**Kick-off: restaurant food delivery robot**

Restaurants can't find enough runners. Our buyers are distributors who lease service robots to restaurants and maintain them on site. They want a robot that carries dishes from kitchen to table by itself, among guests. Plan for 2,000 a year at a works cost of 1,900 euros.

**Load.** Three trays, 10 kg on each. Each must take a 280 x 300 mm serving board lying flat, with 160 mm free above it. Serving surfaces lie between 450 and 1,050 mm above the floor, for seated guests and standing staff. Trays come out for washing without tools, but not when a guest nudges one.

**Body.** At most 550 mm wide and 1,400 mm high, and 60 kg empty. It must turn round in an 800 mm aisle.

**Driving.** 1 m/s on hard floors, 5 degree ramps including a start on the ramp, and 10 mm door sills, all fully loaded. It stands on the ramp with the power off. On the level it stops from full speed within 500 mm. Some sites have open stairs, which it must not drive down. The emergency stop follows ISO 13850.

**Energy.** 10 hours on a charge, and 4 hours to recharge. The dock is a separate project and its interface is frozen: two level contacts 110 and 138 mm above the floor, 29.2 V at 8 A, and an infrared beacon at 187 mm.

**Surroundings.** Soup and drinks will be spilled on it, and must not reach the electronics. The distributors' technicians change battery, wheels and sensors on site with hand tools.

**Making.** We have sheet-metal, machining, electronics and assembly shops. Our suppliers cast, forge, mould plastics and rubber, extrude, stamp, turn and coat, and we buy drives, batteries and sensors from catalogues.

The designer's answer:

I start with the weight, because everything on the floor follows from it. I allow about 54 kg empty, so 84 kg loaded. On 5 degrees that pulls back with 84 x 9.81 x sin 5° = 72 N. Gaining 0.5 m/s² takes 42 N more, and rolling drag about 15 N. On 170 mm tyres the 129 N make 5.5 N m a wheel. Standing on the ramp takes 3.1 N m a wheel.

The aisle settles the plan view. A 550 mm square is 778 mm across its corners and would turn with 11 mm to spare on each side. A round body has no corners to swing, so I make it round, 500 mm across, with two driven wheels on its middle line. It turns on the spot with 150 mm on each side.

For the trays I weigh a single rear mast against two side pillars. A mast carries each tray as a cantilever, with 100 N at some 220 mm, and blocks one side. Pillars leave front and rear open and hold each tray at both edges. They stand 360 mm apart, inside the round outline.

**Keeping the tyres on the floor**

Wheels and castors on a rigid frame lose drive as soon as a sill lifts a castor. The usual cure is a spring over each drive wheel, but its preload stays nearly the same whatever lies on the trays. If the wheels carried 235 N together, loaded or not, the ramp would need a friction of 72/235 = 0.31.

I put both wheels and the front castors on one bogie instead, which rocks in two rubber bushes 80 mm before the axle. The frame rests on these bushes and on two rear castors, so the wheels take a share of every load. I estimate 235 N on them empty and 340 N loaded, which brings the friction down to 0.21. The bogie rocks 4.5 degrees one way and 3.5 the other, onto rubber pads. On the level each bush carries less than 290 N of its rated 2 kN.

The bogie is two sawn and milled aluminium carriers, tied by a 6 mm steel beam. The nose castor loads the beam with 240 N in the middle of a 240 mm span: 240 x 240/4 = 14,400 N mm on a section of 72 x 6 mm, or 33 MPa. A 2 mm shim sets the nose castor on the floor. Two corner castors ride 2 mm higher and catch a lean.

For the drive, a motor with an inline gearbox would have to fit the 82 mm between battery and tyre, where the carrier also runs. Hub motors need room there only for a shaft and its lead, have no gear noise and leave fewer parts to buy and fit, which suits the cost aim. I choose 6 N m rated and 15 N m peak, at 112 rpm for 1 m/s. Each has a spring-applied 5 N m brake that shuts without power. Two brakes give 10/0.085 = 118 N, or 1.40 m/s², so the loaded robot stops in 357 mm plus about 60 mm of reaction. A latching button opens the brakes for pushing, and hand levers do it with a dead battery.

**A heavy floor, a light top**

The base plate and the deck above it are 5 mm steel, laser-cut and tapped in a jig, with four posts between them. An aluminium deck would save about 4 kg, but the mass limit doesn't ask for it, steel costs less, and weight low down keeps the robot upright. The battery lies between the wheels: eight lithium iron phosphate cells, 25.6 V x 30 Ah = 768 Wh. With 25 Ah even a new pack would last just the 10 hours, with no reserve. Cells of about 27 x 148 x 95 mm stand in a row 216 mm long, inside a case of 250 x 170 x 120 mm. At 107 Wh a kilogram the pack weighs 7.2 kg.

Each pillar has a 20 x 60 mm aluminium extrusion inside, with T-slots for threaded steel bars. Standing free, two of them would sway about 4 mm under 50 N sideways at their tops. A tube across the tops makes a portal of them and cuts that to about 1.2 mm. It also carries the head.

The tray supports are 3 mm steel. With 100 N at the shelf's edge, 36 mm from the bend, the 140 mm wide section sees 17 MPa. At 12,000 a year they earn a blanking die. The other sheet parts number 2,000 to 4,000 and stay laser-cut, without tools.

The trays are moulded in PC-ABS, with nine ribs that are 5 mm deeper between the shelves. I estimate 2.5 mm of sag under one 10 kg stack. Headed pegs sit in keyholes, and small ribs drop into closed slots. A tray comes out only when both ends are raised together, slid 14 mm and lifted.

**Shells that shrink and soup that runs**

The shells need bosses, pockets and laps on their inner side. Thermoforming would leave all of these to be glued on, so they are injection-moulded in ABS, 3 mm thick. Both pillars use the same shell and the same liner, turned half round, which saves two moulds.

Ten M4 screws on a 468 mm circle hold the waist, the sensor band and the rear skirt to the deck. A moulding this wide can vary by about 1 mm. Two round 4.5 mm holes take up only 0.5, so I use slots 5.5 mm long that point to the middle.

The well under the trays rises 8 mm behind both liners and seals on foam, and the lamp lenses are bonded all round. The lidar needs an open slot, so a curb and a rubber gutter round it lead spills to the floor.

**Seeing legs, edges and the dock**

On the head, a lidar would scan above the tables. I set it at shin height, in a slot 42 mm high whose V-shaped back wall leaves about 240 degrees of view. A depth camera and four radar rangers look out above it. Two distance sensors look 27 degrees down, at the floor about 470 mm before the nose castor's swivel, in line with the tyres. Two more watch the floor behind when the robot backs onto the dock. Infrared eyes at 187 mm, front and rear, find the beacon, and two nickel-plated brass bars meet the dock's contacts.

One contact of the emergency stop tells the controller and the motor driver to brake. The other drops the relays 0.8 s later; braking from full speed takes 0.7 s.

Each motor's lead leaves through its hollow shaft and hangs in a loop that follows the bogie. The head's supply climbs the right pillar, and its data and stop leads climb the left.

**Building and mending it**

The base is built first, from rear castors and bogie to wheels, lidar and battery box. The deck is fitted out on the bench with computer, uprights and lower shells, then lowered onto the posts. Leads are plugged through the open front and rear before skirt and door close them. Well, head, pillar shells, liners and trays follow.

On site, the front skirt slides off after two screws and bares the lidar. The battery slides out behind a door and a bar with two screws each. With the skirt off and its lead unplugged, a wheel drops out downward after two screws in its saddle. Six screws open a hatch to the computer.

**Check against the brief**

The model below still lacks the bogie lock, and can't be released without it.

- Trays: met. At 280 mm width the flat floor is about 350 mm long. The least free height over the mat is 179 mm, under the peg screws, so the board may be 19 mm thick, and the surfaces lie at 516 to 916 mm.
- Tray removal without tools: met. Sag and locking: to be tested.
- Width and height: met, 500 of 550 and 1,272 of 1,400 mm. Aisle: met, 500 of 800 mm.
- Mass: met, with 60 kg allowed. My sum of the pieces is 54.2 kg, which the data sheet states too. It's to be checked by weighing.
- Speed, ramp start and standing on the ramp: the torque is met by calculation, 5.5 of 6 N m, with the 15 N m peak in reserve, and 3.1 of 5 N m. The start needs a friction of about 0.38 at the tyres' level load. Uphill, load moves to the rear castors, so the real need is higher and is to be worked out from the centre of mass.
- Sills: to be tested. A 10 mm sill needs a friction of about 0.56 at the tyres, so it must be dry.
- Stopping: 420 of 500 mm, met by calculation, with a friction of about 118/340 = 0.35. Stairs: to be tested, with only 50 mm in hand. Near stairs on its map the controller keeps to 0.6 m/s, which leaves about 300 mm.
- Emergency stop and spills: to be tested. The stop button still needs the yellow background of ISO 13850; the model has plain grey there.
- Running time: met by calculation, 768/64 = 12 hours at a mean of 64 W. The pack may lose a sixth of its capacity before it falls short of 10. The mean draw is to be tested.
- Charging: to be tested. The 30 Ah take 3.75 hours at the full 8 A, but the current falls toward the end. Left on, the electronics take over 1 A of the 8, and charging takes 30/7 = 4.3 hours. So the controller puts all but the control board to sleep on the dock, with two switches on the power board.
- Dock heights: met, with contacts at 110 and 138 mm and eyes at 187 mm. Service with hand tools: met by layout for battery, wheels and lidar, to be tested for the other sensors.
- Works cost: not costed, so the 1,900 euros aren't shown. Pieces, bought units and assembly are to be priced before release. Hub motors, shared moulds and laser-cut steel serve it.

The bogie has a price. Pushed forward at the head, the empty robot lifts its rear castors at about 149 N x 0.24 m / 1.08 m = 33 N, and tips 3.5 degrees before the pads catch it. A guest's hand can do that, so a steady stand among guests is missed. A lock must hold the bogie to the frame while the robot stands, at whatever angle the floor has set. Its kind, strength, place and supply are to be worked out. What push then topples it is to be worked out and tested. While it drives the lock is open, and braking also takes load off the rear castors, so a push during braking is to be tested too. Going down a 5 degree ramp, the brakes alone need about 1 m, so the motors must do the braking there. A power cut stops them too, so the controller keeps to 0.6 m/s downhill, where the brakes alone then need 0.37 m.

design.py (build123d, millimetres) builds the pieces and their assembly, and ends with product, the parts list, where each made piece names the folder of its shop programs. Its other words: bodies: what moves as one, the first standing still; joins: how the copies of a body hold; joints: a tree, each at 0 in the pose drawn; holds_by: the pair that keeps a setting, or hand, or load; stops: copies that meet at the end of a range; rolls: how it runs on the floor; cables: drawn only; order: each copy with the way it comes from, and how far; show: about six seconds of the product at work; along: threaded on before the wire is fixed; carries: the load of its use; yearly: how many are made in a year; spec: the ratings, loads, sizes and flows of such a product; drives: what moves each axis; tools: tool points with their payload. Part 1 of 4:

FILE: design.py
"""Three-tray restaurant delivery robot. The nose points to -Y, the drive axle lies along X."""

import functools
import math

from build123d import *


# ---- Body: heights above the floor
HEIGHT = 1272
SKIRT_Z = 38
SLOT_Z0, SLOT_Z1 = 212, 254
SEAM_Z = 303
WAIST_Z = 465
HEAD_Z = 1050
CHIN_Z = 1108
CAP_Z = 1217  # seam between the head's top and its underside
PILLAR_Z = 1234
WALL, SEAM, GAP = 3, 0.6, 0.3
BODY_R = [(SKIRT_Z, 250), (SEAM_Z, 247), (WAIST_Z, 249), (PILLAR_Z, 243)]  # z, radius; the taper is the moulds' draft
PILLAR_ROUND = 22

# ---- The opening: a U with a flat middle that flares out to the white lip
OPENING_X = 180
WELL_Z = 374
WELL_R = WAIST_Z - WELL_Z
WELL_X = OPENING_X - WELL_R
WELL_RUN = WELL_X + WELL_R * math.pi / 2
FLAT_Y = 64
FLARE = 60
# run along the U from the middle of the well; depth of the lip behind the flat, half width of the flat, depth of the flare's ellipse
OPENING = [(0, 46, 105, 120), (89, 45, 100, 115), (137, 41, 90, 98), (184, 26, 72, 70), (WELL_RUN, 21, FLAT_Y, FLARE), (290, 25.5, FLAT_Y, FLARE),
           (360, 28, FLAT_Y, FLARE), (510, 31, FLAT_Y, FLARE), (WELL_RUN + HEAD_Z - WAIST_Z, 33, FLAT_Y, FLARE), (1020, 33, FLAT_Y, FLARE)]
TUCK = 1  # the grey liners end this far behind the white lip
WELL_GAP, WELL_RIM, SEAL_T, SEAL_W = 2.6, 9, 4, 7  # the well's rim squeezes a foam strip by 35%, which keeps spills out of the base
LINER_SEAM = 1  # at both ends of a liner, for the moulding's scatter
LAP_H, LAP_T, LAP_GAP = 8, 2, 0.9  # the well rises behind each liner, so that what runs down it stays in the well
FIELD, FIELD_BOW, FIELD_CORNER = (190, 244), 220, 30  # the light field in the well's floor: a mat, with a service hatch under it
LEDGE_W, GASKET_T, GASKET_SEAT = 14, 3, 2  # the hatch squeezes its gasket by a third
HATCH_SCREWS = [(x, y) for x in (-88, 88) for y in (-60, 60)] + [(0, -115), (0, 115)]
HATCH_RIBS, HATCH_RIB_PITCH, HATCH_RIB_H = 5, 38, 8

# ---- Head
ARCH_R = 28
CHEEK = [(0, 157, 32), (85, 157, 32), (120, 145, 34), (150, 124.5, 42), (172, 112, 47), (184, 110.5, 48), (320, 110.5, 48)]  # x, half depth, depth of the flare
CHEEK_DRAFT = 0.025
CROWN = [(0, 134, HEIGHT), (85, 133, 1270), (125, 126, 1265), (152, 119, 1256), (172, 115, 1245), (184, 114, 1239), (200, 114, 1237), (226, 114, 1235)]  # x, half depth, top
CROWN_FULLNESS = 3.4
FACE_Y, FACE_Z, FACE_LEAN = 141, 1187, 12
FACE_FLAT, FACE_SWEEP = 88, 21
FACE_TOP, FACE_BOTTOM = 60, -59  # along the face, from its middle
FACE_CORNER, FACE_TEMPLE = (173, 47), 34
FACE_BROW = [(110, FACE_TOP), (148, 57)]
FACE_JAW = [(154, 0), (130, -40), (106, -55), (70, FACE_BOTTOM)]
CAP_X = 212
BUTTON_Y, BUTTON_Z, BUTTON_D, BUTTON_TILT = -74, 1263, 62, 9
CHIN_PINHOLE = (-95, -137)  # under the face's left corner

# ---- Lidar slot and sensor band
SLOT_NOSE = (32, -143)
SLOT_SWEEP = 27  # of the slot's back wall
SCOOP_W, SCOOP_H, SCOOP_DEPTH = 126, 36, 10
SCOOP_DRAFT = 0.6
EYE_Z, EYE_D, EYE_PITCH = 187, 9, 27
SKIRT_PINHOLE_Z = 155
OVAL_Z, OVAL_W, OVAL_H = 277, 56, 28
OVAL_BEVEL = 40  # lets the slides draw out along X and Y
COVER_ANGLES = (-74, -37, 37, 74)
RANGER, RANGER_SOCKET = (34, 18, 8), 8  # the radar sensor behind each cover
# Two step sensors in the band look out of the slot at the floor 470 before the nose castor; the loaded robot stops in 420
STEP_AT, STEP_TILT, STEP_TOE = (97, -150, 264), 27, 11  # the lenses, and how far they look down and outward
STEP_SENSOR, STEP_LENS, STEP_SOCKET, STEP_SCREW = (28, 12, 20), (6, 8), 7, 8  # the lenses' place and size
STEP_FOOT, STEP_WINDOW = [(-9, -15), (9, -15)], (26, 34, 19)  # the opening in the band's floor: width, length, and its middle before the lenses

# ---- The skirt comes off forward, on two screws, for service
SKIRT_TOP = SLOT_Z1 - SEAM  # behind the slot, its seam with the band
JOINT_Y, JOINT_LEAN = 76, 1  # its joint with the rear skirt, at the lower edge
NOTCH_R, CURB = 39, (2, 3)  # round the lidar, and open to the rear; the curb turns spills away
POCKET_W, POCKET_Z, POCKET_SCREW_Z = 13, 236, 244  # in the slot's back wall
BAND_FLANGE_R, BAND_TAB_AT, BAND_TAB = 222, (232, 63), (2, 14, 8)  # two tabs under the band back the skirt's upper corners
GUTTER_R, GUTTER_BACK, GUTTER_T, GUTTER_GRIP = 44, 54.5, 2, 1.5  # stretched 2% over the lidar, it catches what runs down beside it
GUTTER_DRAIN, GUTTER_DRAIN_D = (-52, 36), 5  # from the lidar's middle; it drips past stand and castor beam onto the floor

# ---- Trays and lamps
TRAY_Z, TRAY_PITCH, TRAY_H = 505, 200, 14
TRAY_LEVELS = [TRAY_Z + k * TRAY_PITCH for k in range(3)]
TRAY_W, TRAY_L, TRAY_RIM = 356, 436, 18  # the floor inside the rim is 320 x 400
TRAY_BOW, TRAY_CORNER = 420, 42
LAMP_W, LAMP_H, LAMP_RISE = 122, 23, 37

TRAY_FLOOR_Z, MAT_T = 9, 1.5
HATCH_Z = WELL_Z - MAT_T - WALL
LEDGE_Z = HATCH_Z - GASKET_SEAT
TRAY_RIBS, TRAY_RIB_PITCH = 9, 36
BELLY, BELLY_FLAT, BELLY_END = 5, 90, 132  # between the shelves the ribs are this much deeper; half the width of that part, and where it runs out
PEGS, PEG_D, PEG_L, PEG_HEAD = [(x, y) for x in (-155, 155) for y in (-90, 90)], 7.2, 6, 11  # a screw's washer heads each peg, 3 under the shelf
KEYHOLE_D, KEYHOLE_SLIDE = 12, 14  # a tray comes out when both ends are raised at once and it is slid this far either way
CATCHES = [(x, math.copysign(138, y)) for x, y in PEGS]  # ribs in closed slots of the shelves: those at either end hold both ways, so a tilted tray stays locked
CATCH, CATCH_SLOT, CATCH_DROP = (1.8, 12), (4, 13), 2.5
SUPPORT_L, SUPPORT_W, SUPPORT_BACK, SUPPORT_CORNER = 300, 42, 9, 6  # the shelf
SUPPORT_WEB, SUPPORT_H, SUPPORT_DROP, SPACER_D = 140, 24, 15, 12  # the web and its screws
LAMP_LEVELS = [z + LAMP_RISE for z in TRAY_LEVELS]
LAMP_BOARD_X, LAMP_BOARD, LAMP_SCREW_Y = 191, (152, 28), 71
LAMP_SOCKET = 52
SPEAKER_AT, SPEAKER_D = (20, 994), 40
LAMP_PLUG, LAMP_PLUG_AT = (14, 26, 8), (-52, 823)  # on the back of each liner
PINHOLE_AT = (-84, 1010)

# ---- Sheet, boards and screw holes
PLATE_T, BRACKET_T, SHEET_T, BOARD_T = 5, 3, 2, 1.6
CLEAR = {3: 3.4, 4: 4.5, 5: 5.5, 6: 6.6}
PILOT = {2.9: 2.3, 3.5: 2.8, 4.2: 3.3, 4.8: 3.9}  # for tapping screws in plastic
CLINCH_HOLE, STANDOFF_HOLE = 5.4, 4.2  # M4 nut, M3 standoff
SUNK_HEAD = 6.72  # ISO 10642 M3
BOSS_DRAFT = 0.7

# ---- Chassis
PLATE_Z, PLATE_R = 67, 246  # the rim pilots the skirt, 0.6 off its wall, and takes its knocks
PLATE_TOP = PLATE_Z + PLATE_T
DECK_Z, DECK_R = SEAM_Z + WALL, 241  # on the waist's flange
DECK_TOP = DECK_Z + PLATE_T
POST_D = 20
POSTS = [(-180, 116), (180, 116)]
RIM_R, FLANGE_R = 234, 227
BAND_ANGLES, SKIRT_ANGLES = (-90, -55.5, -18.5, 18.5, 55.5, 90), (-155, -120, 120, 155)  # degrees from the nose
RIM_SLOT = 5.5  # length of the slots for these screws in waist, band and rear skirt
BAND_WELL_D = 9  # a screw's head has room to follow its slot
GROMMETS, GROMMET_D = [(-122, 0), (122, 0), (0, 140), (56, -172), (0, -124)], 36
AIR_HOLES, AIR_D = [(x * side, y) for x, y in ((138, 160), (150, -118)) for side in (-1, 1)], 64  # over the castors, clear of battery and power board
WINDOW_R, WINDOW_EDGE = 232, [(72, -143), (76, -115), (143, -115), (143, -240)]  # the front castors reach through the base plate; half of the window's rear edge
HORN_X, HORN_Y = 233.8, 55  # behind each wheel the plate backs the skirt's lower corner, which slides past it

# ---- Drive and suspension
TRACK, TYRE_D, TYRE_W = 380, 170, 46
AXLE_Z = TYRE_D / 2
SHAFT_D, SHAFT_FLATS, SHAFT_END = 17, 14, 118
# Wheels and front castors share a bogie that rocks in two rubber bushes. The frame stands on these and on the rear castors, so the wheels take their part of any load
PIVOT_Y, PIVOT_Z = -80, 105
ROCK = (-4.5, 3.5)  # degrees, nose up: enough for a 10 mm sill and for both ends of a 5 degree ramp
PADS, PAD_D, RUBBER_T = [(140, 41), (160, -133)], 20, 5  # they end its travel, under the carrier's tail and under the beam
CARRIER_X, CARRIER, CARRIER_ENDS = 140, 40, (-154, 50)  # a square bar whose underside lies at the height of the axle
SHAFT_SLOT = SHAFT_D + 0.1  # milled in the carrier, so that it sets the wheel's direction
SADDLE_L, SADDLE_H, SADDLE_GAP = 48, 16, 0.5  # the gap lets the screws squeeze the shaft's flats
SADDLE_SCREWS = [(0, -17), (0, 17)]  # from below, so that a wheel comes out downward
PIVOT_SCREW, BUSH_D, BUSH_L, BUSH_PRESS, SLEEVE_D, SLEEVE_L = 10, 25, 30, 0.04, 16, 34  # the bush lies flush with the carrier's inner face
PIVOT_POST, PIVOT_POST_SCREWS = 25, [(-6, -6), (6, 6)]  # a square post from base plate to deck
SLEEVE_X = CARRIER_X - CARRIER / 2 - (SLEEVE_L - BUSH_L) / 2
PIVOT_POSTS = [(side * (SLEEVE_X - PIVOT_POST / 2), PIVOT_Y) for side in (-1, 1)]
BEAM_T, BEAM_R, BEAM_X, BEAM_NECK = 6, 224, 172, (52, -152)  # it ties both carriers and bears the front castors
REBATE_Y, REBATE_H, BEAM_SCREWS = -100, 3, [(0, -108), (0, -126), (0, -144)]  # the beam's seat in each carrier
BEAM_Z = AXLE_Z + REBATE_H - BEAM_T
CASTOR_W, CASTOR_PLATE, CASTOR_PLATE_T = 20, 52, 2.5
CASTOR_HOLES = [(x, y) for x in (-19, 19) for y in (-19, 19)]
CASTORS, CASTOR = [(-140, 140), (140, 140)], (50, 20, PLATE_Z)  # at the rear: wheel, trail and height
NOSE_CASTOR, CORNER_CASTORS, FRONT_CASTOR = (0, -190), [(-105, -155), (105, -155)], (63, 18, 80)
SHIM_T = BEAM_Z - FRONT_CASTOR[2]  # sets the nose castor on the floor; the corner castors ride this far above it, and catch a lean

# ---- Battery and electronics
BATTERY, BATTERY_Y, BATTERY_SOCKET, BATTERY_HANDLE = (170, 250, 120), 13, (66, 95), (90, 26, 20)  # power on the right, data on the left
PAD_T, GLIDE_T, GLIDE_Y = 4, 2, (-107, 225)  # the battery slides in from the doorway on a smooth sheet
BOX_W, BOX_L, BOX_TOE, BOX_TAB, BOX_TAB_Y = 177, 248, 108, 24, 61  # a tunnel on four tabs, open to the rear door
BATTERY_Z = PLATE_TOP + GLIDE_T
ROOF_Z = BATTERY_Z + BATTERY[2] + 2
ROOF_TOP = ROOF_Z + SHEET_T
BOX_SCREWS = [(x, y) for x in (-100, 100) for y in (-BOX_TAB_Y, BOX_TAB_Y)]
END_W, END_H, END_FOOT, END_SCREWS = 140, 45, 26, [(-58, 16), (58, 16)]  # the stop before the battery
END_Y, END_PAD = BATTERY[1] / 2 + 0.75 * PAD_T, (130, 30)  # the pads on stop and bar are squeezed by 25%
BAR, BAR_Z, BAR_SCREW_X = (220, 36), 122, 100  # behind the battery, screwed to two ears of the box through the doorway
DRIVER, DRIVER_Y = (150, 97, 31), -34
DRIVER_SCREWS = [(x, y) for x in (-70, 70) for y in (-30, 30)]
DRIVER_SOCKETS = {"supply": 18, "brakes": -12, "control": -40}  # along its rear face
POWER_BOARD, POWER_Y, POWER_Z = (160, 100), 80, ROOF_Z + 10
POWER_SCREWS = [(x, y) for x in (-74, 74) for y in (-44, 44)]
POWER_SOCKETS = {"battery": (66, 22), "motors": (66, -24), "dock": (16, 42), "charger": (0, 42), "switch": (-14, 42), "release": (-31, 42),
                 "head": (-52, 42), "computer": (-72, 28), "control": (-72, -6), "stop": (-72, -29), "brakes": (-12, -17)}
XT60_PITCH, VH_PITCH, FUSE_AT = 7.2, 3.96, (45, 22)
COMPUTER, COMPUTER_Y = (120, 96, 38), -52
COMPUTER_SCREWS = [(x, y) for x in (-66, 66) for y in (-36, 36)]
COMPUTER_SOCKETS = (-12, -32)  # along each side
CONTROL_BOARD, CONTROL_Y, CONTROL_Z = (110, 76), 56, DECK_Z + 10
CONTROL_SCREWS = [(x, y) for x in (-50, 50) for y in (-33, 33)]
CONTROL_SOCKETS = {"supply": (0, 30), "battery": (-22, 30), "rear dock": (23, 30), "left lamps": (-37, 30), "right lamps": (38, 30), "left floor": (-50, -4), "right floor": (50, 2),
                   "driver": (-48, -19), "nose dock": (48, -19), "left rangers": (-32, -32), "right rangers": (-18, -32), "computer": (30, -31)}
LIDAR_Y, LIDAR_Z, LIDAR_D, LIDAR_BASE, LIDAR_BASE_H = -184, 168, 70, 56, 34
LIDAR_SCREWS = [(x, y) for x in (-21, 21) for y in (-16, 16)]
STAND_W, STAND_WEB_Y, STAND_FRONT_Y, STAND_FOOT = 92, -143, -216, 22  # its foot lies on that of the battery stop
STAND_SCREWS, STAND_WAY = [(-32, -131), (32, -131)], (10, 142)  # x and z of the grommet for the docking board's lead
DOCK_BOARD, DOCK_BOARD_Y, DOCK_SCREW_X = (92, 28), -220, 40
DOCK_SOCKET = (14, -7)
CAMERA, CAMERA_Y = (70, 24, 24), -213
CAMERA_SCREW_X, CAMERA_FOOT = 22, [(-16, -196), (16, -196)]
FLOOR_SENSOR, FLOOR_SCREWS, FLOOR_HOLE = (20, 16, 12), [(-15, 0), (15, 0)], 12
FLOOR_R, FLOOR_ANGLES = 232, (-146, 146)  # they look down 70 behind the rear castors, for backing onto the dock at 0.2 m/s

# ---- Rear door and what it carries
DOOR_TOP, DOOR_ANGLE, DOOR_CORNER = 280, 27.5, 12
DOOR_HOOK_X, DOOR_HOOK = 60, 6
DOOR_SCREWS, LUG_Y = [(-99, 90), (99, 90)], 216  # x and z; driven from the rear into two lugs on the base plate
LUG_W, LUG_H, LUG_FOOT, LUG_SCREWS = 20, 28, 32, [(0, -12), (0, -25)]
RECESS, RECESS_Y, RECESS_Z = (124, 160), 233, 174
REAR_BOARD_Y = 220  # the face of the second docking board, whose eyes lie over the contacts
BLOCK, BLOCK_Z, BLOCK_SCREW_X = (104, 52, 9), 124, 45
CONTACT, CONTACT_PITCH, STUD_X = (76, 12, 1.5), 28, 24
PANEL_Z, SWITCH_X, SWITCH_D, SOCKET_X, SOCKET_D, RELEASE_D = 228, 36, 19, -36, 16, 16

# ---- Upper frame
UPRIGHT_X, UPRIGHT_T, UPRIGHT_W, UPRIGHT_SLOT = 197, 20, 60, 20  # inner face, section, T-slots from the middle
UPRIGHT_MID = UPRIGHT_X + UPRIGHT_T / 2
BRIDGE_Z = 1214
CROSSBAR_H, CROSSBAR_WALL, CROSSBAR_R, HEAD_WAY = 20, 2, 0.5, 10.5  # a tube as wide as the uprights ties their tops and carries the head; each screw's head passes its far wall
UPRIGHT_TOP = BRIDGE_Z - CROSSBAR_H
CROSSBAR_SCREWS = [(x, y) for x in (-95, 95) for y in (-UPRIGHT_SLOT, UPRIGHT_SLOT)]
NUT_BAR, NUT_BAR_TOP, SLOT_LIP = (4, 10), 905, 1.8  # it stands on the deck in a T-slot, tapped for the foot and all three trays
FOOT_W, FOOT_TOE_X, FOOT_TAB_X, FOOT_TOP = 140, 150, 218, WAIST_Z - WALL
FOOT_SCREWS = [(170, y) for y in (-50, 0, 50)]
FOOT_LEVELS = (340, 430)
WELL_SCREWS = [(209, -54), (209, 54)]
WELL_POSTS = [(x, y) for x in (-89, 89) for y in (-36, 36)]
SHELL_LEVELS = (590, 800, 1035)
SHELL_PEGS, SHELL_PEG_D = {625: CLEAR[5], 850: CLEAR[4], 1075: CLEAR[5]}, 3.6  # the stubs of the shell's three gates, and their holes in the upright; the middle one locates
SHELL_RIBS = (520, 660, 740, 880, 960, 1110, 1180)
TONGUE_Y, TONGUE_X, TONGUE_T, TONGUE_Z = 98, 218, 1.5, (505, 1040)  # near each edge of a liner; it bottoms in a notch of the shell's ribs
RIB_EDGE = [(UPRIGHT_X + UPRIGHT_T, 28), (229, 44), (220, 84), (211, 92), (211, 104), (255, 110)]  # half a rib: on the upright in the middle, round the tongue at the end
CLIP_LEVELS = (620, 820, 1020)
BRIDGE_W, BRIDGE_FOOT_Z, BRIDGE_FOOT_Y = 224, 1132, 108
BRIDGE_LIP, BRIDGE_LIP_L = 18, 190  # turned up along both sides
SCREEN = (165, 100, 14)  # 7-inch
SCREEN_SCREWS = [(u, v) for u in (-60, 60) for v in (-32, 14)]
FACE_SCREWS = [(u, v) for u in (-100, 100) for v in (-32, 14)]
STOP_V, STOP_D = -10, 22.3  # IEC 60947-5-1 panel hole
CHIN_SCREWS = [(x, y) for x in (-85, 85) for y in (-120, 120)]
CAP_SCREWS = [(x, y) for x in (-136, 136) for y in (-20, 20)]
HEAD_BOARD, HEAD_BOARD_Y, HEAD_BOARD_Z = (130, 86), 14, BRIDGE_Z + 8
HEAD_SCREWS = [(x, y) for x in (-60, 60) for y in (-38, 38)]
HEAD_SOCKETS = {"supply": (56, 22), "right speaker": (56, -2), "network": (-56, 22), "left speaker": (-56, -2), "screen": (-28, -36), "button": (28, -36), "aerials": (0, 36)}
SCREEN_WAY, SHEET_WAY_D = (-40, -70), 26  # for a grommet in 2 mm sheet

UP = (Align.CENTER, Align.CENTER, Align.MIN)
SIDES = (-1, 1)


def tan(degrees):
    return math.tan(math.radians(degrees))


def smooth(rows, at):
    """The row at this place, on curves that pass through the given rows and never overshoot them."""
    k = max([i for i in range(len(rows) - 1) if rows[i][0] <= at], default=0)
    step = rows[k + 1][0] - rows[k][0]
    t = (at - rows[k][0]) / step

    def slope(i, column):
        if i in (0, len(rows) - 1):
            return 0
        p, q = ((rows[j + 1][column] - rows[j][column]) / (rows[j + 1][0] - rows[j][0]) for j in (i - 1, i))
        return 2 * p * q / (p + q) if p * q > 0 else 0

    return [(1 + 2 * t) * (1 - t) ** 2 * rows[k][c] + t * t * (3 - 2 * t) * rows[k + 1][c] + step * t * (1 - t) * ((1 - t) * slope(k, c) - t * slope(k + 1, c))
            for c in range(1, len(rows[0]))]


def steps(start, end, count):
    return [start + (end - start) * k / count for k in range(count + 1)]


def radius(z):
    """The body's outer radius at a height."""
    (z0, r0), (z1, r1) = next((pair for pair in zip(BODY_R, BODY_R[1:]) if z <= pair[1][0]), BODY_R[-2:])
    return r0 + (r1 - r0) * (z - z0) / (z1 - z0)


def drum(z0, z1, inset=0.0, like=None):
    """The body's cone from z0 to z1, with the taper that it has at the height `like`."""
    like = (z0 + z1) / 2 if like is None else like
    slope = radius(like + 0.5) - radius(like - 0.5)
    r0, r1 = (radius(like) + slope * (z - like) - inset for z in (z0, z1))
    return Solid.make_cone(r0, r1, z1 - z0, Plane(origin=(0, 0, z0), x_dir=(0, 1, 0), z_dir=(0, 0, 1)))


def slab(x0, x1, y0, y1, z0, z1):
    return Solid.make_box(x1 - x0, y1 - y0, z1 - z0, Plane(origin=(x0, y0, z0)))


def opening_at(run):
    """A point of the U's flat, and the way from there into the body."""
    side, run = math.copysign(1, run), abs(run)
    turn = min(max(run - WELL_X, 0) / WELL_R, math.pi / 2)
    way = Vector(side * math.sin(turn), 0, -math.cos(turn))
    return Vector(side * min(run, WELL_X), 0, WAIST_Z + max(run - WELL_RUN, 0)) + way * WELL_R, way


def lip_at(run, inset=0.0):
    base, way = opening_at(run)
    return base + way * (smooth(OPENING, abs(run))[0] + inset)


def opening_spot(run, t):
    """The grey surface of well and liners: t runs from the edge of the flat to a little beyond the lip."""
    base, way = opening_at(run)
    depth, flat, flare = smooth(OPENING, abs(run))
    lip = lip_at(run, TUCK)
    reach = math.sqrt((radius(lip.Z) - WALL - GAP) ** 2 - lip.X ** 2)
    at_lip = math.acos(1 - (depth + TUCK) / flare)
    turn = 1.2 * at_lip * t
    return base + way * (flare * (1 - math.cos(turn))) + Vector(0, flat + (reach - flat) * math.sin(turn) / math.sin(at_lip), 0)


def arch_spot(station, t):
    """The grey surface under the head. Stations: 0 to 1 the chin, 1 to 2 the corner, 2 to 3 the leg."""
    side, station = math.copysign(1, station), abs(station)
    lean = math.radians(1.5)
    leg = CHIN_Z - ARCH_R - HEAD_Z
    corner_x = OPENING_X - ARCH_R - leg * math.tan(lean)
    turn = min(max(station - 1, 0), 1) * (math.pi / 2 - lean)
    way = Vector(math.sin(turn), 0, math.cos(turn))
    along = min(station, 1)
    base = Vector(corner_x * (1.6 * along - 0.6 * along ** 3), 0, CHIN_Z - ARCH_R) + way * ARCH_R + Vector(math.tan(lean), 0, -1) * (max(station - 2, 0) * (leg + 8))
    reach = smooth([(0, 116), (1, 120), (1.25, 134), (1.5, 104), (1.75, 62), (2, 48), (3, 48)], station)[0]
    depth = reach * t * t
    spot = base + way * depth
    half, flare = smooth(CHEEK, spot.X)
    full = math.sqrt(1 - (1 - min(depth / flare, 1)) ** 2)
    return Vector(side * spot.X, FLAT_Y + math.copysign(full, t) * (half - FLAT_Y + CHEEK_DRAFT * (spot.Z - HEAD_Z)), spot.Z)


def flare_points(spot, station, inset, sense, count):
    """Points across one flare, moved `inset` into the body."""
    points = []
    for t in steps(0, 1, count):
        along = spot(station + 0.002, t) - spot(station - 0.002, t)
        across = spot(station, t + 0.002) - spot(station, t - 0.002)
        points.append(spot(station, t) + along.cross(across).normalized() * (inset * sense))
    return points


def flare_edges(points, level=None):
    """Rear flare, flat and front flare through those points; `level` lays them in one plane."""
    points = [p.project_to_plane(level) for p in points] if level else points
    front = [Vector(p.X, -p.Y, p.Z) for p in points]
    knots = list(range(len(points)))
    return [Edge.make_spline(points[::-1], parameters=knots), Edge.make_line(points[0], front[0]), Edge.make_spline(front, parameters=knots)]


def grey_wall(spot, stations, sense, count, level, insets=(0, WALL)):
    """A wall between two depths behind a grey surface, lofted through its sections."""
    sections = []
    for station in stations:
        plane = level(station) if station in (stations[0], stations[-1]) else None
        outer, inner = (flare_edges(flare_points(spot, station, inset, sense, count), plane) for inset in insets)
        sections.append(Wire([*outer, Edge.make_line(outer[2] @ 1, inner[2] @ 1), *inner[::-1], Edge.make_line(inner[0] @ 0, outer[0] @ 0)]))
    return Solid.make_loft(sections)


WELL_STATIONS = [WELL_RUN * (t + math.sin(t * math.pi / 2)) / 2 for t in steps(-1, 1, 30)]  # closer toward both ends
LINER_STATIONS = steps(WELL_RUN, WELL_RUN + HEAD_Z - WAIST_Z, 16)
ARCH_HALF = steps(0, 1, 8)[1:] + steps(1, 2, 10)[1:] + steps(2, 3, 3)[1:]
ARCH_STATIONS = [-s for s in ARCH_HALF[::-1]] + [0] + ARCH_HALF


def opening_level(run):
    return Plane.XY.offset(opening_at(run)[0].Z)


def arch_level(station):
    foot, tip = arch_spot(station, 0), arch_spot(station, 1)
    return Plane(origin=foot, z_dir=(tip - foot).cross(Vector(0, 1, 0)))


def opening(inset=0.0):
    """What the white shells leave open, from front to rear."""
    top = OPENING[-1][0]
    runs = steps(0, 290, 14) + steps(290, top, 10)[1:]
    with BuildPart() as room:
        with BuildSketch(Plane.XZ):
            with BuildLine():
                edge = Spline([(p.X, p.Z) for p in (lip_at(run, inset) for run in [-r for r in runs[:0:-1]] + runs)])
                Line(edge @ 1, edge @ 0)
            make_face()
        extrude(amount=320, both=True)
    return room.part


def slot(inset=0.0):
    """The room in front of the lidar slot's back wall, from the slot's floor up."""
    (x, y), far = SLOT_NOSE, 330
    with BuildPart() as room:
        for z in (SLOT_Z0 - inset, SEAM_Z + 80):
            back = inset + (z - SLOT_Z0) * tan(1)
            nose = (x - back * tan(SLOT_SWEEP / 2), y + back)
            wing = (far, nose[1] + (far - nose[0]) * tan(SLOT_SWEEP))
            with BuildSketch(Plane.XY.offset(z)):
                Polygon((-far, -far), (far, -far), wing, nose, (-nose[0], nose[1]), (-wing[0], wing[1]), align=None)
        loft(ruled=True)
    return room.part


def scoop(inset=0.0):
    """The hollow under the slot in which the docking eyes lie."""
    with BuildPart() as room:
        for depth, shrink in ((-2, -3), (SCOOP_DEPTH + inset, 9)):
            half, low = SCOOP_W / 2 - shrink * 0.4 + inset, SLOT_Z0 - SCOOP_H + shrink * 0.5 - inset
            drafted = Plane(origin=(0, depth - radius(SLOT_Z0) - EYE_Z * tan(SCOOP_DRAFT), 0), x_dir=(1, 0, 0), z_dir=(0, -1, tan(SCOOP_DRAFT)))
            with BuildSketch(drafted) as outline:
                Polygon((-half - 8, SLOT_Z0 + 14), (-half + 18, low), (half - 18, low), (half + 8, SLOT_Z0 + 14), align=None)
                fillet(outline.vertices().group_by(Axis.Y)[0], 30 + inset)
        loft(ruled=True)
    return room.part


def pillar_body(inset=0.0):
    """The round body that the pillar shells are cut from, with its rolled top."""
    low, top = WAIST_Z - 20, PILLAR_Z - inset
    foot = radius(WAIST_Z) + (radius(WAIST_Z) - radius(WAIST_Z + 20)) - inset
    rim = radius(PILLAR_Z) - inset
    with BuildPart() as solid:
        with BuildSketch(Plane.YZ) as profile:
            Polygon((0, low), (foot, low), (rim, top - 1), (rim - 60, top + 5), (0, top + 5), align=None)
            fillet(profile.vertices().sort_by_distance((rim, top, 0))[0], PILLAR_ROUND - inset)
        revolve(axis=Axis.Z)
    return solid.part


@functools.cache
def crown(inset=0.0):
    """The dome of the head, lofted from shoulder to shoulder."""
    sections = []
    for x in steps(-CROWN[-1][0], CROWN[-1][0], 36):
        half, top = smooth(CROWN, abs(x))
        slope = smooth(CROWN, abs(x) + 0.5)[1] - smooth(CROWN, max(abs(x) - 0.5, 0))[1]
        low = CAP_Z - 3 - inset / 10
        half, rise = half - inset, top - low - inset * math.hypot(1, slope)
        turns = [math.pi / 2 * k ** 1.6 for k in steps(0, 1, 5)[:-1]] + [1.36, 1.52]
        side = [(half * math.cos(t) ** (2 / CROWN_FULLNESS), low + rise * math.sin(t) ** (2 / CROWN_FULLNESS)) for t in turns]
        points = [Vector(x, y, z) for y, z in side + [(0, low + rise)] + [(-y, z) for y, z in side[::-1]]]
        sections.append(Wire([Edge.make_spline(points, parameters=list(range(len(points)))), Edge.make_line(points[-1], points[0])]))
    return Solid.make_loft(sections)


FACE_PLANE = Plane(origin=(0, -FACE_Y, FACE_Z), x_dir=(1, 0, 0), z_dir=(0, -1, tan(FACE_LEAN)))
REAR_PLANE = Plane(origin=(0, FACE_Y, FACE_Z), x_dir=(-1, 0, 0), z_dir=(0, 1, tan(FACE_LEAN)))
BUTTON_PLANE = Plane(origin=(0, BUTTON_Y, BUTTON_Z), x_dir=(1, 0, 0), z_dir=(0, -tan(BUTTON_TILT), 1))


def face_outline(grow=0.0):
    """The outline of the face, in its own plane."""
    corner = (FACE_CORNER[0] + grow, FACE_CORNER[1] + 0.5 * grow)
    temple = (corner[0] - 0.3, FACE_TEMPLE)
    brow = [(u + 0.2 * grow, v + grow) for u, v in FACE_BROW]
    jaw = [(u + grow * math.sin(math.radians(a)), v - grow * math.cos(math.radians(a))) for (u, v), a in zip(FACE_JAW, (62, 48, 18, 0))]
    with BuildSketch() as outline:
        with BuildLine():
            for side in SIDES:
                Spline([(side * u, v) for u, v in (*brow, corner)], tangents=[(side, 0), (side, -0.7)])
                Line(*[(side * u, v) for u, v in (corner, temple)])
                Spline([(side * u, v) for u, v in (temple, *jaw)], tangents=[(-0.45 * side, -1), (-side, 0)])
            for u, v in (brow[0], jaw[-1]):
                Line((-u, v), (u, v))
        make_face()
    return outline.sketch


def face_windows(grow=SEAM):
    """The openings of the head for the face and for the rear cover."""
    with BuildPart() as room:
        extrude(face_outline(grow).moved(FACE_PLANE.offset(-60).location), amount=110, dir=FACE_PLANE.z_dir)
        mirror(about=Plane.XZ)
    return room.part


def face_body(inset=0.0):
    """All that lies behind the face, in the face's own frame: flat round the screen, swept back at the sides."""
    far = 200
    back = FACE_SWEEP * ((far - FACE_FLAT) / (FACE_CORNER[0] - FACE_FLAT)) ** 1.6 + 1.1 * inset
    with BuildPart() as solid:
        with BuildSketch(Plane.XZ):
            with BuildLine():
                for side in SIDES:
                    Bezier((side * FACE_FLAT, -inset), (side * (FACE_FLAT + 36), -inset), (side * far, -back))
                Line((-FACE_FLAT, -inset), (FACE_FLAT, -inset))
                Polyline((-far, -back), (-far, -90), (far, -90), (far, -back))
            make_face()
        extrude(amount=100, both=True)
    return solid.part


def bowed(width, length, bow, corner, inset, z):
    """An outline with straight sides and bowed ends, this far inside its edge."""
    with BuildSketch(Plane.XY.offset(z)) as outline:
        Rectangle(width - 2 * inset, 2 * length)
        for side in SIDES:
            with Locations((0, side * (length / 2 - bow))):
                Circle(bow - inset, mode=Mode.INTERSECT)
        fillet([v for v in outline.vertices() if abs(v.Y) > 1], corner - inset)
    return outline.sketch


def tray_outline(inset, z):
    return bowed(TRAY_W, TRAY_L, TRAY_BOW, TRAY_CORNER, inset, z)


def field_outline(inset, z):
    return bowed(*FIELD, FIELD_BOW, FIELD_CORNER, inset, z)


def field_body(inset, z0, z1, draft=0.0):
    """The well's field between two heights; with draft, it widens from the first to the second."""
    with BuildPart() as body:
        loft([field_outline(inset, z0), field_outline(inset - abs(z1 - z0) * tan(draft), z1)], ruled=True)
    return body.part


def facing(at, way):
    """A place whose Z points that way."""
    return Plane(origin=at, z_dir=way).location


def round_rim(angle, r=RIM_R):
    return (r * math.sin(math.radians(angle)), -r * math.cos(math.radians(angle)))


def band_plane(angle, r):
    """The plane that touches the band at this angle from the nose, at the height of its ovals."""
    return Plane(origin=(*round_rim(angle, r), OVAL_Z), x_dir=(*round_rim(angle + 90, 1), 0), z_dir=(*round_rim(angle, 1), 0))


def boss(tip, way, d, length, draft=BOSS_DRAFT):
    """A drafted post that is d across at its tip and grows from there that way."""
    return Solid.make_cone(d / 2, d / 2 + length * tan(draft), length, Plane(origin=tip, z_dir=way))


def bore(mouth, way, d, depth):
    return Solid.make_cylinder(d / 2, depth, Plane(origin=mouth, z_dir=way))


def pilot(mouth, way, screw, depth):
    """The cored hole for a tapping screw, with half a degree of draft."""
    r = PILOT[screw] / 2 + 0.05
    return Solid.make_cone(r, r - depth * tan(0.55), depth, Plane(origin=mouth, z_dir=way))


def holes(plane, spots, d, depth):
    """Holes in the piece that is being built, to this depth on both sides of the plane."""
    add([bore(plane.from_local_coords((*spot, -depth)), plane.z_dir, d, 2 * depth) for spot in spots], mode=Mode.SUBTRACT)


def bent(plane, corners, thick, width):
    """A strip whose middle runs through these corners, bent with an inside radius of one thickness."""
    with BuildPart() as strip:
        with BuildSketch(plane):
            with BuildLine():
                FilletPolyline(*corners, radius=1.5 * thick)
            trace(line_width=thick)
        extrude(amount=width / 2, both=True)
    return strip.part


def turned(*corners):
    """A round body about Z from its half section (radius, z)."""
    with BuildPart() as body:
        with BuildSketch(Plane.XZ):
            Polygon(*corners, align=None)
        revolve(axis=Axis.Z)
    return body.part


def ring(inner_d, outer_d, z0, z1):
    return turned((inner_d / 2, z0), (outer_d / 2, z0), (outer_d / 2, z1), (inner_d / 2, z1))


def shifted(spots, x=0.0, y=0.0):
    return [(u + x, v + y) for u, v in spots]


def both_sides(spots):
    return [(side * x, y) for side in SIDES for x, y in spots]


def spots_at(places, spots):
    """Where a pattern's spots fall, in each of these places."""
    return [tuple((place * Pos(*spot)).position)[:2] for place in places for spot in spots]


DOWN, UPWARD = (0, 0, -1), (0, 0, 1)
BAND_SCREWS, SKIRT_SCREWS = ([round_rim(angle) for angle in angles] for angles in (BAND_ANGLES, SKIRT_ANGLES))  # from below, into the deck
RIM_SCREWS = BAND_SCREWS + SKIRT_SCREWS
BAND_R = radius(SEAM_Z) + 0.1
EYES = [(k * EYE_PITCH, EYE_Z) for k in (-1, 0, 1)]
SCOOP_Y = SCOOP_DEPTH - radius(SLOT_Z0)
STUDS = [(x, side * CONTACT_PITCH / 2) for side in SIDES for x in (-STUD_X, STUD_X)]
STEP_PLACES = [Pos(side * STEP_AT[0], STEP_AT[1]) * Rot(0, 0, side * STEP_TOE) for side in SIDES]
STEP_PLANE = Plane(origin=(0, 0, STEP_AT[2]), x_dir=(1, 0, 0), z_dir=(0, -1, -tan(STEP_TILT))).offset(-STEP_SENSOR[2])  # a step sensor's back, in its place
FLOOR_PLACES = [Pos(*round_rim(angle, FLOOR_R)) * Rot(0, 0, angle) for angle in FLOOR_ANGLES]
POST_FRONT = PIVOT_Y - PIVOT_POST / 2
POCKET_SCREWS = [(x, POCKET_SCREW_Z) for x, _ in PIVOT_POSTS]


# ======== Moulded shells


def rim_slots(angles):
    """Slots for the screws round the deck's rim. They point to the middle, so that they take up a moulding's shrinkage and their sides keep it centred."""
    with BuildPart() as slots:
        with BuildSketch(Plane.XY.offset(SEAM_Z)):
            with Locations([Pos(*round_rim(angle)) * Rot(0, 0, angle - 90) for angle in angles]):
                SlotOverall(RIM_SLOT, CLEAR[4])
        extrude(amount=WALL + 1, both=True)
    return slots.part


def before_joint(grow=0.0):
    """All that lies before the joint of skirt and band with the rear skirt."""
    with BuildPart() as room:
        with BuildSketch(Plane.YZ):
            Polygon((-330, 0), *[(JOINT_Y + grow - (z - SKIRT_Z) * tan(JOINT_LEAN), z) for z in (0, WAIST_Z)], (-330, WAIST_Z), align=None)
        extrude(amount=330, both=True)
    return room.part


def doorway(grow=0.0):
    """The notch in the skirt's rear. Its sides point to the middle of the robot, and part a little toward the floor."""
    with BuildPart() as room:
        for z in (SKIRT_Z - 5, DOOR_TOP + grow):
            wider = (DOOR_TOP - z) * tan(1) + grow / math.cos(math.radians(DOOR_ANGLE))
            with BuildSketch(Plane.XY.offset(z)):
                Polygon(*[(side * (y * tan(DOOR_ANGLE) + wider), y) for side, y in ((-1, 150), (1, 150), (1, 300), (-1, 300))], align=None)
        loft(ruled=True)
        fillet(room.edges().group_by(Axis.Z)[-1].filter_by(Axis.X, reverse=True), DOOR_CORNER + grow)
    return room.part


def screw_pockets(inset=0.0):
    """Two pockets, open to the top, reach from the slot's back wall to the pivot posts."""
    back = POST_FRONT - WALL + inset - (POCKET_SCREW_Z + CLEAR[4] - POCKET_Z + inset) * tan(0.55)
    with BuildPart() as room:
        with BuildSketch(Plane.XY.offset(POCKET_Z - inset)):
            with Locations([(x, back) for x, _ in PIVOT_POSTS]):
                Rectangle(POCKET_W + 2 * inset, 30, align=(Align.CENTER, Align.MAX))
        extrude(amount=40, taper=-0.55)
    return room.part


def lidar_notch(grow, z0, z1, draft=1):
    """The way for the lidar through the slot's floor and back wall."""
    with BuildPart() as room:
        with BuildSketch(Plane.XY.offset(z0)):
            with Locations((0, LIDAR_Y + 40)):
                SlotCenterToCenter(80, 2 * (NOTCH_R + grow), rotation=90)
        extrude(amount=z1 - z0, taper=-draft)
    return room.part


def skirt_room(inset, top=SKIRT_TOP):
    """What the skirt's wall holds, this far behind its outside."""
    with BuildPart() as room:
        add(drum(SKIRT_Z - 10 * bool(inset), top, inset, like=200))
        add([slot(inset), scoop(inset), screw_pockets(inset)], mode=Mode.SUBTRACT)
    return room.part


def make_skirt():
    with BuildPart() as skirt:
        add(skirt_room(0))
        add(lidar_notch(CURB[0] + 0.1, SLOT_Z0, SLOT_Z0 + CURB[1], -1))
        add(skirt_room(WALL, SKIRT_TOP + 5), mode=Mode.SUBTRACT)
        add(before_joint(), mode=Mode.INTERSECT)
        add(lidar_notch(0, SLOT_Z0 - WALL, SKIRT_TOP + 1), mode=Mode.SUBTRACT)
        holes(Plane.XZ.offset(-POST_FRONT), POCKET_SCREWS, CLEAR[4], WALL + 1)
        holes(Plane.XZ.offset(-SCOOP_Y), EYES, EYE_D, WALL + 1)
        holes(Plane.XZ.offset(radius(SKIRT_PINHOLE_Z)), [(0, SKIRT_PINHOLE_Z)], 4, WALL + 1)
    return skirt.part


def rear_room(inset):
    """What the rear skirt's wall and flange hold, this far behind their outside."""
    return drum(SKIRT_Z - 10 * bool(inset), SEAM_Z - inset, inset, like=200)


def make_rear_skirt():
    with BuildPart() as skirt:
        add(rear_room(0))
        add([rear_room(WALL), before_joint(SEAM), doorway()], mode=Mode.SUBTRACT)
        holes(Plane.XY.offset(SEAM_Z), [(0, 0)], 2 * FLANGE_R, WALL + 1)
        add(rim_slots(SKIRT_ANGLES), mode=Mode.SUBTRACT)
    return skirt.part


def gutter_outline(inset, z):
    """A U round the lidar, with an ear that leads to the drain."""
    (x, y), r = GUTTER_DRAIN, GUTTER_R - inset
    with BuildSketch(Plane.XY.offset(z)) as outline:
        Circle(r)
        Rectangle(2 * r, GUTTER_BACK - inset, align=(Align.CENTER, Align.MIN))
        with Locations((x + 10, y)):
            SlotCenterToCenter(20, 16 - 2 * inset)
    return outline.sketch


def make_lidar_gutter():
    rim, collar, flap = (z - LIDAR_Z - LIDAR_BASE_H for z in (SLOT_Z0 - WALL - 0.5, SLOT_Z0, SKIRT_TOP - 2))
    with BuildPart() as gutter:
        extrude(gutter_outline(0, 0), amount=rim, taper=1)
        extrude(gutter_outline(GUTTER_T + 0.2, GUTTER_T), amount=rim, taper=-1, mode=Mode.SUBTRACT)
        add(boss((0, 0, collar), DOWN, LIDAR_D + 2 * GUTTER_T, collar, 1))
        with BuildSketch():  # closes the notch in the slot's back wall
            with Locations((0, GUTTER_BACK - 1.5)):
                Rectangle(2 * GUTTER_R, 3)
        extrude(amount=flap, taper=1)
        add(boss((*GUTTER_DRAIN, -12), UPWARD, GUTTER_DRAIN_D + 2 * GUTTER_T, 12, 1))
        add(boss((*GUTTER_DRAIN, -12), UPWARD, GUTTER_DRAIN_D, 12 + GUTTER_T, 1), mode=Mode.SUBTRACT)
        holes(Plane.XY, [(0, 0)], LIDAR_D - GUTTER_GRIP, collar)
    return gutter.part


def door_room(inset):
    """The skirt's drum with the recess for contacts, eyes, buttons and socket, this far behind its outside."""
    with BuildPart() as room:
        add(drum(SKIRT_Z - 50 * bool(inset), SEAM_Z + 50, inset, like=200))
        with BuildSketch(Plane.XZ.offset(inset - RECESS_Y)):
            with Locations((0, RECESS_Z)):
                RectangleRounded(RECESS[0] + 2 * inset, RECESS[1] + 2 * inset, 10 + inset)
        extrude(amount=-40, taper=-3, mode=Mode.SUBTRACT)
    return room.part


def make_rear_door():
    floor, edge = Plane.XZ.offset(-RECESS_Y), DOOR_TOP - SEAM
    with BuildPart() as door:
        add(door_room(0))
        add(door_room(WALL), mode=Mode.SUBTRACT)
        add(doorway(-SEAM), mode=Mode.INTERSECT)
        with BuildPart():
            with BuildSketch(Plane.XZ.offset(-226)):  # hooks behind the skirt's wall
                with Locations([(side * DOOR_HOOK_X, DOOR_TOP + DOOR_HOOK - 15) for side in SIDES]):
                    Rectangle(2, 30)
            extrude(amount=-20, taper=-BOSS_DRAFT)
            add([boss((x, LUG_Y, z), (0, 1, 0), 14, 25) for x, z in DOOR_SCREWS])  # screw wells
            add(Part() + drum(SKIRT_Z, edge, WALL / 2, like=200) + drum(edge, SEAM_Z, WALL + GAP, like=200), mode=Mode.INTERSECT)
        add([boss((x, LUG_Y + WALL, z), (0, 1, 0), 9.5, 25) for x, z in DOOR_SCREWS], mode=Mode.SUBTRACT)
        holes(Plane.XZ.offset(-LUG_Y), DOOR_SCREWS, CLEAR[4], WALL + 1)
        posts = [(side * DOCK_SCREW_X, REAR_BOARD_Y, EYE_Z) for side in SIDES]
        add([boss(post, (0, 1, 0), 6, RECESS_Y - REAR_BOARD_Y - 2) for post in posts])
        add([pilot(post, (0, 1, 0), 2.9, RECESS_Y - REAR_BOARD_Y - WALL) for post in posts], mode=Mode.SUBTRACT)
        holes(floor, EYES, EYE_D, WALL)
        holes(floor, [(0, PANEL_Z)], RELEASE_D + 0.3, WALL)
        holes(floor, [(SWITCH_X, PANEL_Z)], SWITCH_D + 0.3, WALL)
        holes(floor, [(SOCKET_X, PANEL_Z)], SOCKET_D + 0.3, WALL)
        holes(floor, [(side * BLOCK_SCREW_X, BLOCK_Z) for side in SIDES], CLEAR[3], WALL)
        with BuildSketch(floor):  # for the contacts' studs
            with Locations((0, BLOCK_Z)):
                RectangleRounded(2 * STUD_X + 16, CONTACT_PITCH + 16, 4)
        extrude(amount=WALL, mode=Mode.SUBTRACT)
    return door.part

def band_drum(inset, z0=SLOT_Z1, z1=SEAM_Z):
    return drum(z0, z1, inset - 0.4, like=400)


def oval_seat(angle, inset=0.0):
    """The bevelled seat of one of the band's ovals."""
    with BuildPart() as seat:
        for depth in (-1, 6):
            less = 2 * (inset + depth * tan(OVAL_BEVEL))
            with BuildSketch(band_plane(angle, BAND_R - depth)):
                SlotOverall(OVAL_W - less, OVAL_H - less)
        loft(ruled=True)
    return seat.part


def make_sensor_band():
    with BuildPart() as band:
        add(band_drum(0))
        add(band_drum(WALL, SLOT_Z1 + WALL, SEAM_Z + 5), mode=Mode.SUBTRACT)
        add(before_joint(), mode=Mode.INTERSECT)
        with BuildPart(mode=Mode.SUBTRACT):  # behind the slot its floor is a flange
            add(bore((0, 0, SLOT_Z1 - 1), UPWARD, 2 * BAND_FLANGE_R, WALL + 2))
            add(slot(WALL), mode=Mode.SUBTRACT)
        with BuildSketch(Plane.XY.offset(SLOT_Z1)):  # for the step sensors
            with Locations([place * Pos(0, -STEP_WINDOW[2]) for place in STEP_PLACES]):
                RectangleRounded(*STEP_WINDOW[:2], 4)
        extrude(amount=WALL, mode=Mode.SUBTRACT)
        with BuildSketch(Plane.XY.offset(SLOT_Z1)):
            with Locations(both_sides([BAND_TAB_AT])):
                Rectangle(*BAND_TAB[:2])
        extrude(amount=-BAND_TAB[2], taper=1)
        add([boss((*spot, SEAM_Z), DOWN, 12.5, SEAM_Z - SLOT_Z1 - 1) for spot in BAND_SCREWS])  # screw wells
        add([boss((*spot, SEAM_Z - WALL), DOWN, BAND_WELL_D, SEAM_Z - SLOT_Z1) for spot in BAND_SCREWS], mode=Mode.SUBTRACT)
        add(rim_slots(BAND_ANGLES), mode=Mode.SUBTRACT)
        add([oval_seat(angle) for angle in (0, *COVER_ANGLES)], mode=Mode.SUBTRACT)
    return band.part


def make_sensor_cover():
    with BuildPart() as cover:
        with BuildSketch(band_plane(0, 230)):
            SlotOverall(OVAL_W - 4, OVAL_H - 2.4)
        extrude(amount=30)
        add(oval_seat(0, 0.12), mode=Mode.INTERSECT)
        add(band_drum(0.2), mode=Mode.INTERSECT)
        add(band_drum(WALL - 0.2), mode=Mode.SUBTRACT)
    return cover.part


def make_docking_window():
    with BuildPart() as window:
        with BuildSketch():
            SlotOverall(2 * EYE_PITCH + 16, 15)
        extrude(amount=-2)
        with BuildSketch():
            with GridLocations(EYE_PITCH, 0, 3, 1):
                Circle(EYE_D / 2 - 0.2)
        extrude(amount=2.6)
        add([bore((x, 0, -2), UPWARD, EYE_D - 4, 2.8) for x, _ in EYES], mode=Mode.SUBTRACT)
    return window.part


def make_waist():
    with BuildPart() as waist:
        add(drum(SEAM_Z, WAIST_Z))
        add(ring(2 * (radius(SEAM_Z) - 1), 510, SEAM_Z, SEAM_Z + SEAM), mode=Mode.SUBTRACT)
        add(drum(DECK_Z, WAIST_Z + 5, WALL, like=400), mode=Mode.SUBTRACT)
        holes(Plane.XY.offset(SEAM_Z), [(0, 0)], 2 * FLANGE_R, 10)  # leaves the flange
        add(opening(), mode=Mode.SUBTRACT)
        add(rim_slots(BAND_ANGLES + SKIRT_ANGLES), mode=Mode.SUBTRACT)
    return waist.part


def make_pillar_shell():
    outer_face = UPRIGHT_X + UPRIGHT_T
    with BuildPart() as shell:
        add(pillar_body())
        add(pillar_body(WALL), mode=Mode.SUBTRACT)
        add(slab(100, 300, -300, 300, WAIST_Z + SEAM, HEIGHT), mode=Mode.INTERSECT)
        add(opening(), mode=Mode.SUBTRACT)
        with BuildPart():  # ribs and bosses
            tip, back = min(RIB_EDGE)[0], max(RIB_EDGE)[0]
            with BuildSketch(Plane.XZ):
                for z in SHELL_RIBS:
                    Polygon((tip, z - 0.6), (back, z - 1.02), (back, z + 1.02), (tip, z + 0.6), align=None)
            extrude(amount=120, both=True)
            with BuildSketch():
                Polygon(*[(x, -y) for x, y in RIB_EDGE[::-1]], *RIB_EDGE, align=None)
                with Locations([(0, side * TONGUE_Y) for side in SIDES]):
                    Polygon((TONGUE_X, -0.9), (TONGUE_X, 0.9), (TONGUE_X - 3, 1), (tip, 2.5), (tip, -2.5), (TONGUE_X - 3, -1), align=None, mode=Mode.SUBTRACT)
            extrude(amount=HEIGHT, mode=Mode.INTERSECT)
            add([boss((outer_face, 0, z), (1, 0, 0), 8.5, 36) for z in SHELL_LEVELS])
            add([boss((lip_at(WELL_RUN + SEAM).X, 0, z), (1, 0, 0), SHELL_PEG_D, 50, 0.55) for z in SHELL_PEGS])
            add(pillar_body(WALL / 2), mode=Mode.INTERSECT)
        add([pilot((outer_face, 0, z), (1, 0, 0), 4.2, radius(z) - WALL - outer_face) for z in SHELL_LEVELS], mode=Mode.SUBTRACT)
    return shell.part


def well_lap():
    """The step and the wall that rise behind the foot of the right liner."""
    def section(z, near, far):
        level = Plane.XY.offset(z)
        inner, outer = (flare_edges(flare_points(opening_spot, WELL_RUN, inset, -1, 7), level) for inset in (near, far))
        return Wire([*inner, Edge.make_line(inner[2] @ 1, outer[2] @ 1), *outer[::-1], Edge.make_line(outer[0] @ 0, inner[0] @ 0)])

    near = WALL + LAP_GAP
    with BuildPart() as lap:
        add(Solid.make_loft([section(z, WALL / 2, near + LAP_T + 0.2) for z in (WAIST_Z - WALL, WAIST_Z - 0.3)], ruled=True))
        add(Solid.make_loft([section(WAIST_Z - 0.4, near, near + LAP_T), section(WAIST_Z + LAP_H, near + 0.3, near + LAP_T - 0.2)], ruled=True))
        add(boss((0, 0, WAIST_Z + 20), DOWN, 2 * (radius(WAIST_Z) - WALL - WELL_GAP - 1.5), 30, 1), mode=Mode.INTERSECT)
    return lap.part


def make_well():
    with BuildPart() as well:
        add(grey_wall(opening_spot, WELL_STATIONS, -1, 7, opening_level, (0, WELL_RIM)))
        add(drum(SEAM_Z, WAIST_Z + 5, WALL + WELL_GAP, like=400), mode=Mode.INTERSECT)
        with BuildPart(mode=Mode.SUBTRACT):  # cored out to the wall, but for a rim along both lips
            add(grey_wall(opening_spot, WELL_STATIONS, -1, 7, opening_level, (WALL, WELL_RIM + WALL)))
            add(boss((0, 0, WAIST_Z + 5), DOWN, 2 * (radius(SEAM_Z) - WALL - WELL_GAP - 3), 170, 0.5), mode=Mode.INTERSECT)
        with BuildSketch(Plane.XY.offset(FOOT_TOP)):  # tabs
            with Locations([((OPENING_X + 1.5 + FOOT_TAB_X) / 2 * side, y) for side in SIDES for _, y in WELL_SCREWS]):
                Rectangle(FOOT_TAB_X - OPENING_X - 1.5, 18)
        extrude(amount=WALL - 0.5)
        holes(Plane.XY.offset(FOOT_TOP), both_sides(WELL_SCREWS), CLEAR[3], 5)
        add([well_lap().moved(half) for half in (Rot(0, 0, 180), Rot(0, 0, 0))])
        add(field_body(-WALL, LEDGE_Z - WALL, WELL_Z - 1.8, 1))  # the ledge for the hatch
        add(field_body(0, LEDGE_Z, WELL_Z + 2, 1), mode=Mode.SUBTRACT)
        add(field_body(LEDGE_W, LEDGE_Z - WALL - 1, LEDGE_Z + 1), mode=Mode.SUBTRACT)
        add([boss((*spot, LEDGE_Z - 9), UPWARD, 8, 7) for spot in HATCH_SCREWS])
        holes(Plane.XY.offset(LEDGE_Z), HATCH_SCREWS, 4, 7)  # for the inserts
        add([boss((*spot, DECK_TOP), UPWARD, 11, LEDGE_Z - DECK_TOP - 1.5) for spot in WELL_POSTS])
        add([boss((*spot, LEDGE_Z - WALL - 0.5), DOWN, 6.5, 70) for spot in WELL_POSTS], mode=Mode.SUBTRACT)
    return well.part


def make_hatch():
    with BuildPart() as hatch:
        add(field_body(GAP + 0.1, 0, WALL))
        with BuildPart():
            with BuildSketch(Plane.YZ):
                with GridLocations(HATCH_RIB_PITCH, 0, HATCH_RIBS, 1):
                    Polygon((-0.75, -HATCH_RIB_H), (0.75, -HATCH_RIB_H), (0.9, 1), (-0.9, 1), align=None)
            extrude(amount=FIELD[0] / 2, both=True)
            add(field_body(LEDGE_W + 2, -HATCH_RIB_H, 1, 5), mode=Mode.INTERSECT)
        add([bore((*spot, -GASKET_SEAT), UPWARD, 6.6, GASKET_SEAT) for spot in HATCH_SCREWS])  # they stop on the inserts
        with Locations(above(HATCH_SCREWS, WALL)):
            CounterSinkHole(CLEAR[3] / 2, SUNK_HEAD / 2, WALL + GASKET_SEAT, 90)
    return hatch.part


def make_hatch_gasket():
    with BuildPart() as gasket:
        add(field_body(0.5, 0, GASKET_T))
        add(field_body(LEDGE_W, 0, GASKET_T), mode=Mode.SUBTRACT)
        holes(Plane.XY, HATCH_SCREWS, 7, GASKET_T)
    return gasket.part


def make_well_mat():
    with BuildPart() as mat:
        extrude(field_outline(0.5, 0), amount=MAT_T)
    return mat.part


def make_well_seal():  # a bought strip, as it lies inside one lip of the waist
    with BuildPart() as seal:
        add(grey_wall(opening_spot, WELL_STATIONS, -1, 7, opening_level, (GAP, GAP + SEAL_W)))
        add(drum(SEAM_Z, WAIST_Z + 5, WALL, like=400), mode=Mode.INTERSECT)
        add(drum(SEAM_Z, WAIST_Z + 5, WALL + SEAL_T, like=400), mode=Mode.SUBTRACT)
        add(slab(-260, 260, -260, 0, SEAM_Z, WAIST_Z + 5), mode=Mode.SUBTRACT)
    return seal.part


SUPPORT_SCREWS = [(y, z - SUPPORT_DROP) for z in TRAY_LEVELS for y in (-UPRIGHT_SLOT, UPRIGHT_SLOT)]
LAMP_SCREWS = [(y, z) for z in LAMP_LEVELS for y in (-LAMP_SCREW_Y, LAMP_SCREW_Y)]


def make_pillar_liner():
    back, inward = OPENING_X + WALL, (-1, 0, 0)
    grille = [(SPEAKER_AT[0] + r * math.cos(math.tau * k / n), SPEAKER_AT[1] + r * math.sin(math.tau * k / n)) for r, n in ((0, 1), (5.5, 6), (11, 12), (16.5, 18)) for k in range(n)]
    with BuildPart() as liner:
        add(grey_wall(opening_spot, LINER_STATIONS, -1, 7, opening_level))
        add(drum(WAIST_Z + LINER_SEAM, HEAD_Z - LINER_SEAM, WALL + GAP), mode=Mode.INTERSECT)
        with BuildPart():  # tongues
            for side in SIDES:
                for x, grow in ((TONGUE_X, 0), (OPENING_X, (TONGUE_X - OPENING_X) * tan(0.55))):
                    with BuildSketch(Plane.YZ.offset(x)):
                        with Locations((side * TONGUE_Y, sum(TONGUE_Z) / 2)):
                            Rectangle(TONGUE_T + 2 * grow, TONGUE_Z[1] - TONGUE_Z[0] + 8 * grow)
                loft(ruled=True)
            add(grey_wall(opening_spot, LINER_STATIONS, -1, 7, opening_level, (-25, WALL / 2)), mode=Mode.SUBTRACT)
        add([boss((UPRIGHT_X, *spot), inward, SPACER_D + 4.5, UPRIGHT_X - back + 1) for spot in SUPPORT_SCREWS])
        add([boss((LAMP_BOARD_X, *spot), inward, 6, LAMP_BOARD_X - back + 1) for spot in LAMP_SCREWS])
        add([pilot((LAMP_BOARD_X, *spot), inward, 2.9, 7.5) for spot in LAMP_SCREWS], mode=Mode.SUBTRACT)
        add(ring(SPEAKER_D + 0.6, SPEAKER_D + 4, -1, 2.5).moved(facing((back, *SPEAKER_AT), (1, 0, 0))))
        add([boss((OPENING_X - 1, *spot), (1, 0, 0), SPACER_D + 0.2, 20) for spot in SUPPORT_SCREWS], mode=Mode.SUBTRACT)
        holes(Plane.YZ.offset(OPENING_X), grille, 2, 4)
        holes(Plane.YZ.offset(OPENING_X), [PINHOLE_AT], 4, 20)
        with BuildSketch(Plane.YZ.offset(OPENING_X - 1)):
            with Locations([(0, z) for z in LAMP_LEVELS]):
                SlotOverall(LAMP_W, LAMP_H)
        extrude(amount=WALL + 2, mode=Mode.SUBTRACT)
    return liner.part


def make_lamp_lens():
    depth = LAMP_BOARD_X - OPENING_X
    with BuildPart() as lens:
        with BuildSketch():
            SlotOverall(LAMP_W - 2 * GAP, LAMP_H - 2 * GAP)
        extrude(amount=-WALL - 1)
        with BuildSketch(Plane.XY.offset(-WALL - 0.1)):  # flange behind the liner
            SlotOverall(LAMP_W + 3, LAMP_H + 4)
        extrude(amount=-1.6)
        with BuildSketch(Plane.XY.offset(-WALL - 1)):  # rim that the lamp board holds
            SlotOverall(LAMP_W, LAMP_H)
        extrude(amount=WALL + 1 - depth, taper=BOSS_DRAFT)
        with BuildSketch(Plane.XY.offset(-2)):
            SlotOverall(LAMP_W - 4.2, LAMP_H - 4.2)
        extrude(amount=-depth, taper=-BOSS_DRAFT, mode=Mode.SUBTRACT)
    return lens.part


def chin_limits(grow=0.0):
    """The room that the head's underside is trimmed to."""
    with BuildPart() as room:
        add(drum(HEAD_Z - grow, CAP_Z + grow, WALL + GAP - grow))
        add(face_windows(SEAM - grow), mode=Mode.SUBTRACT)
    return room.part
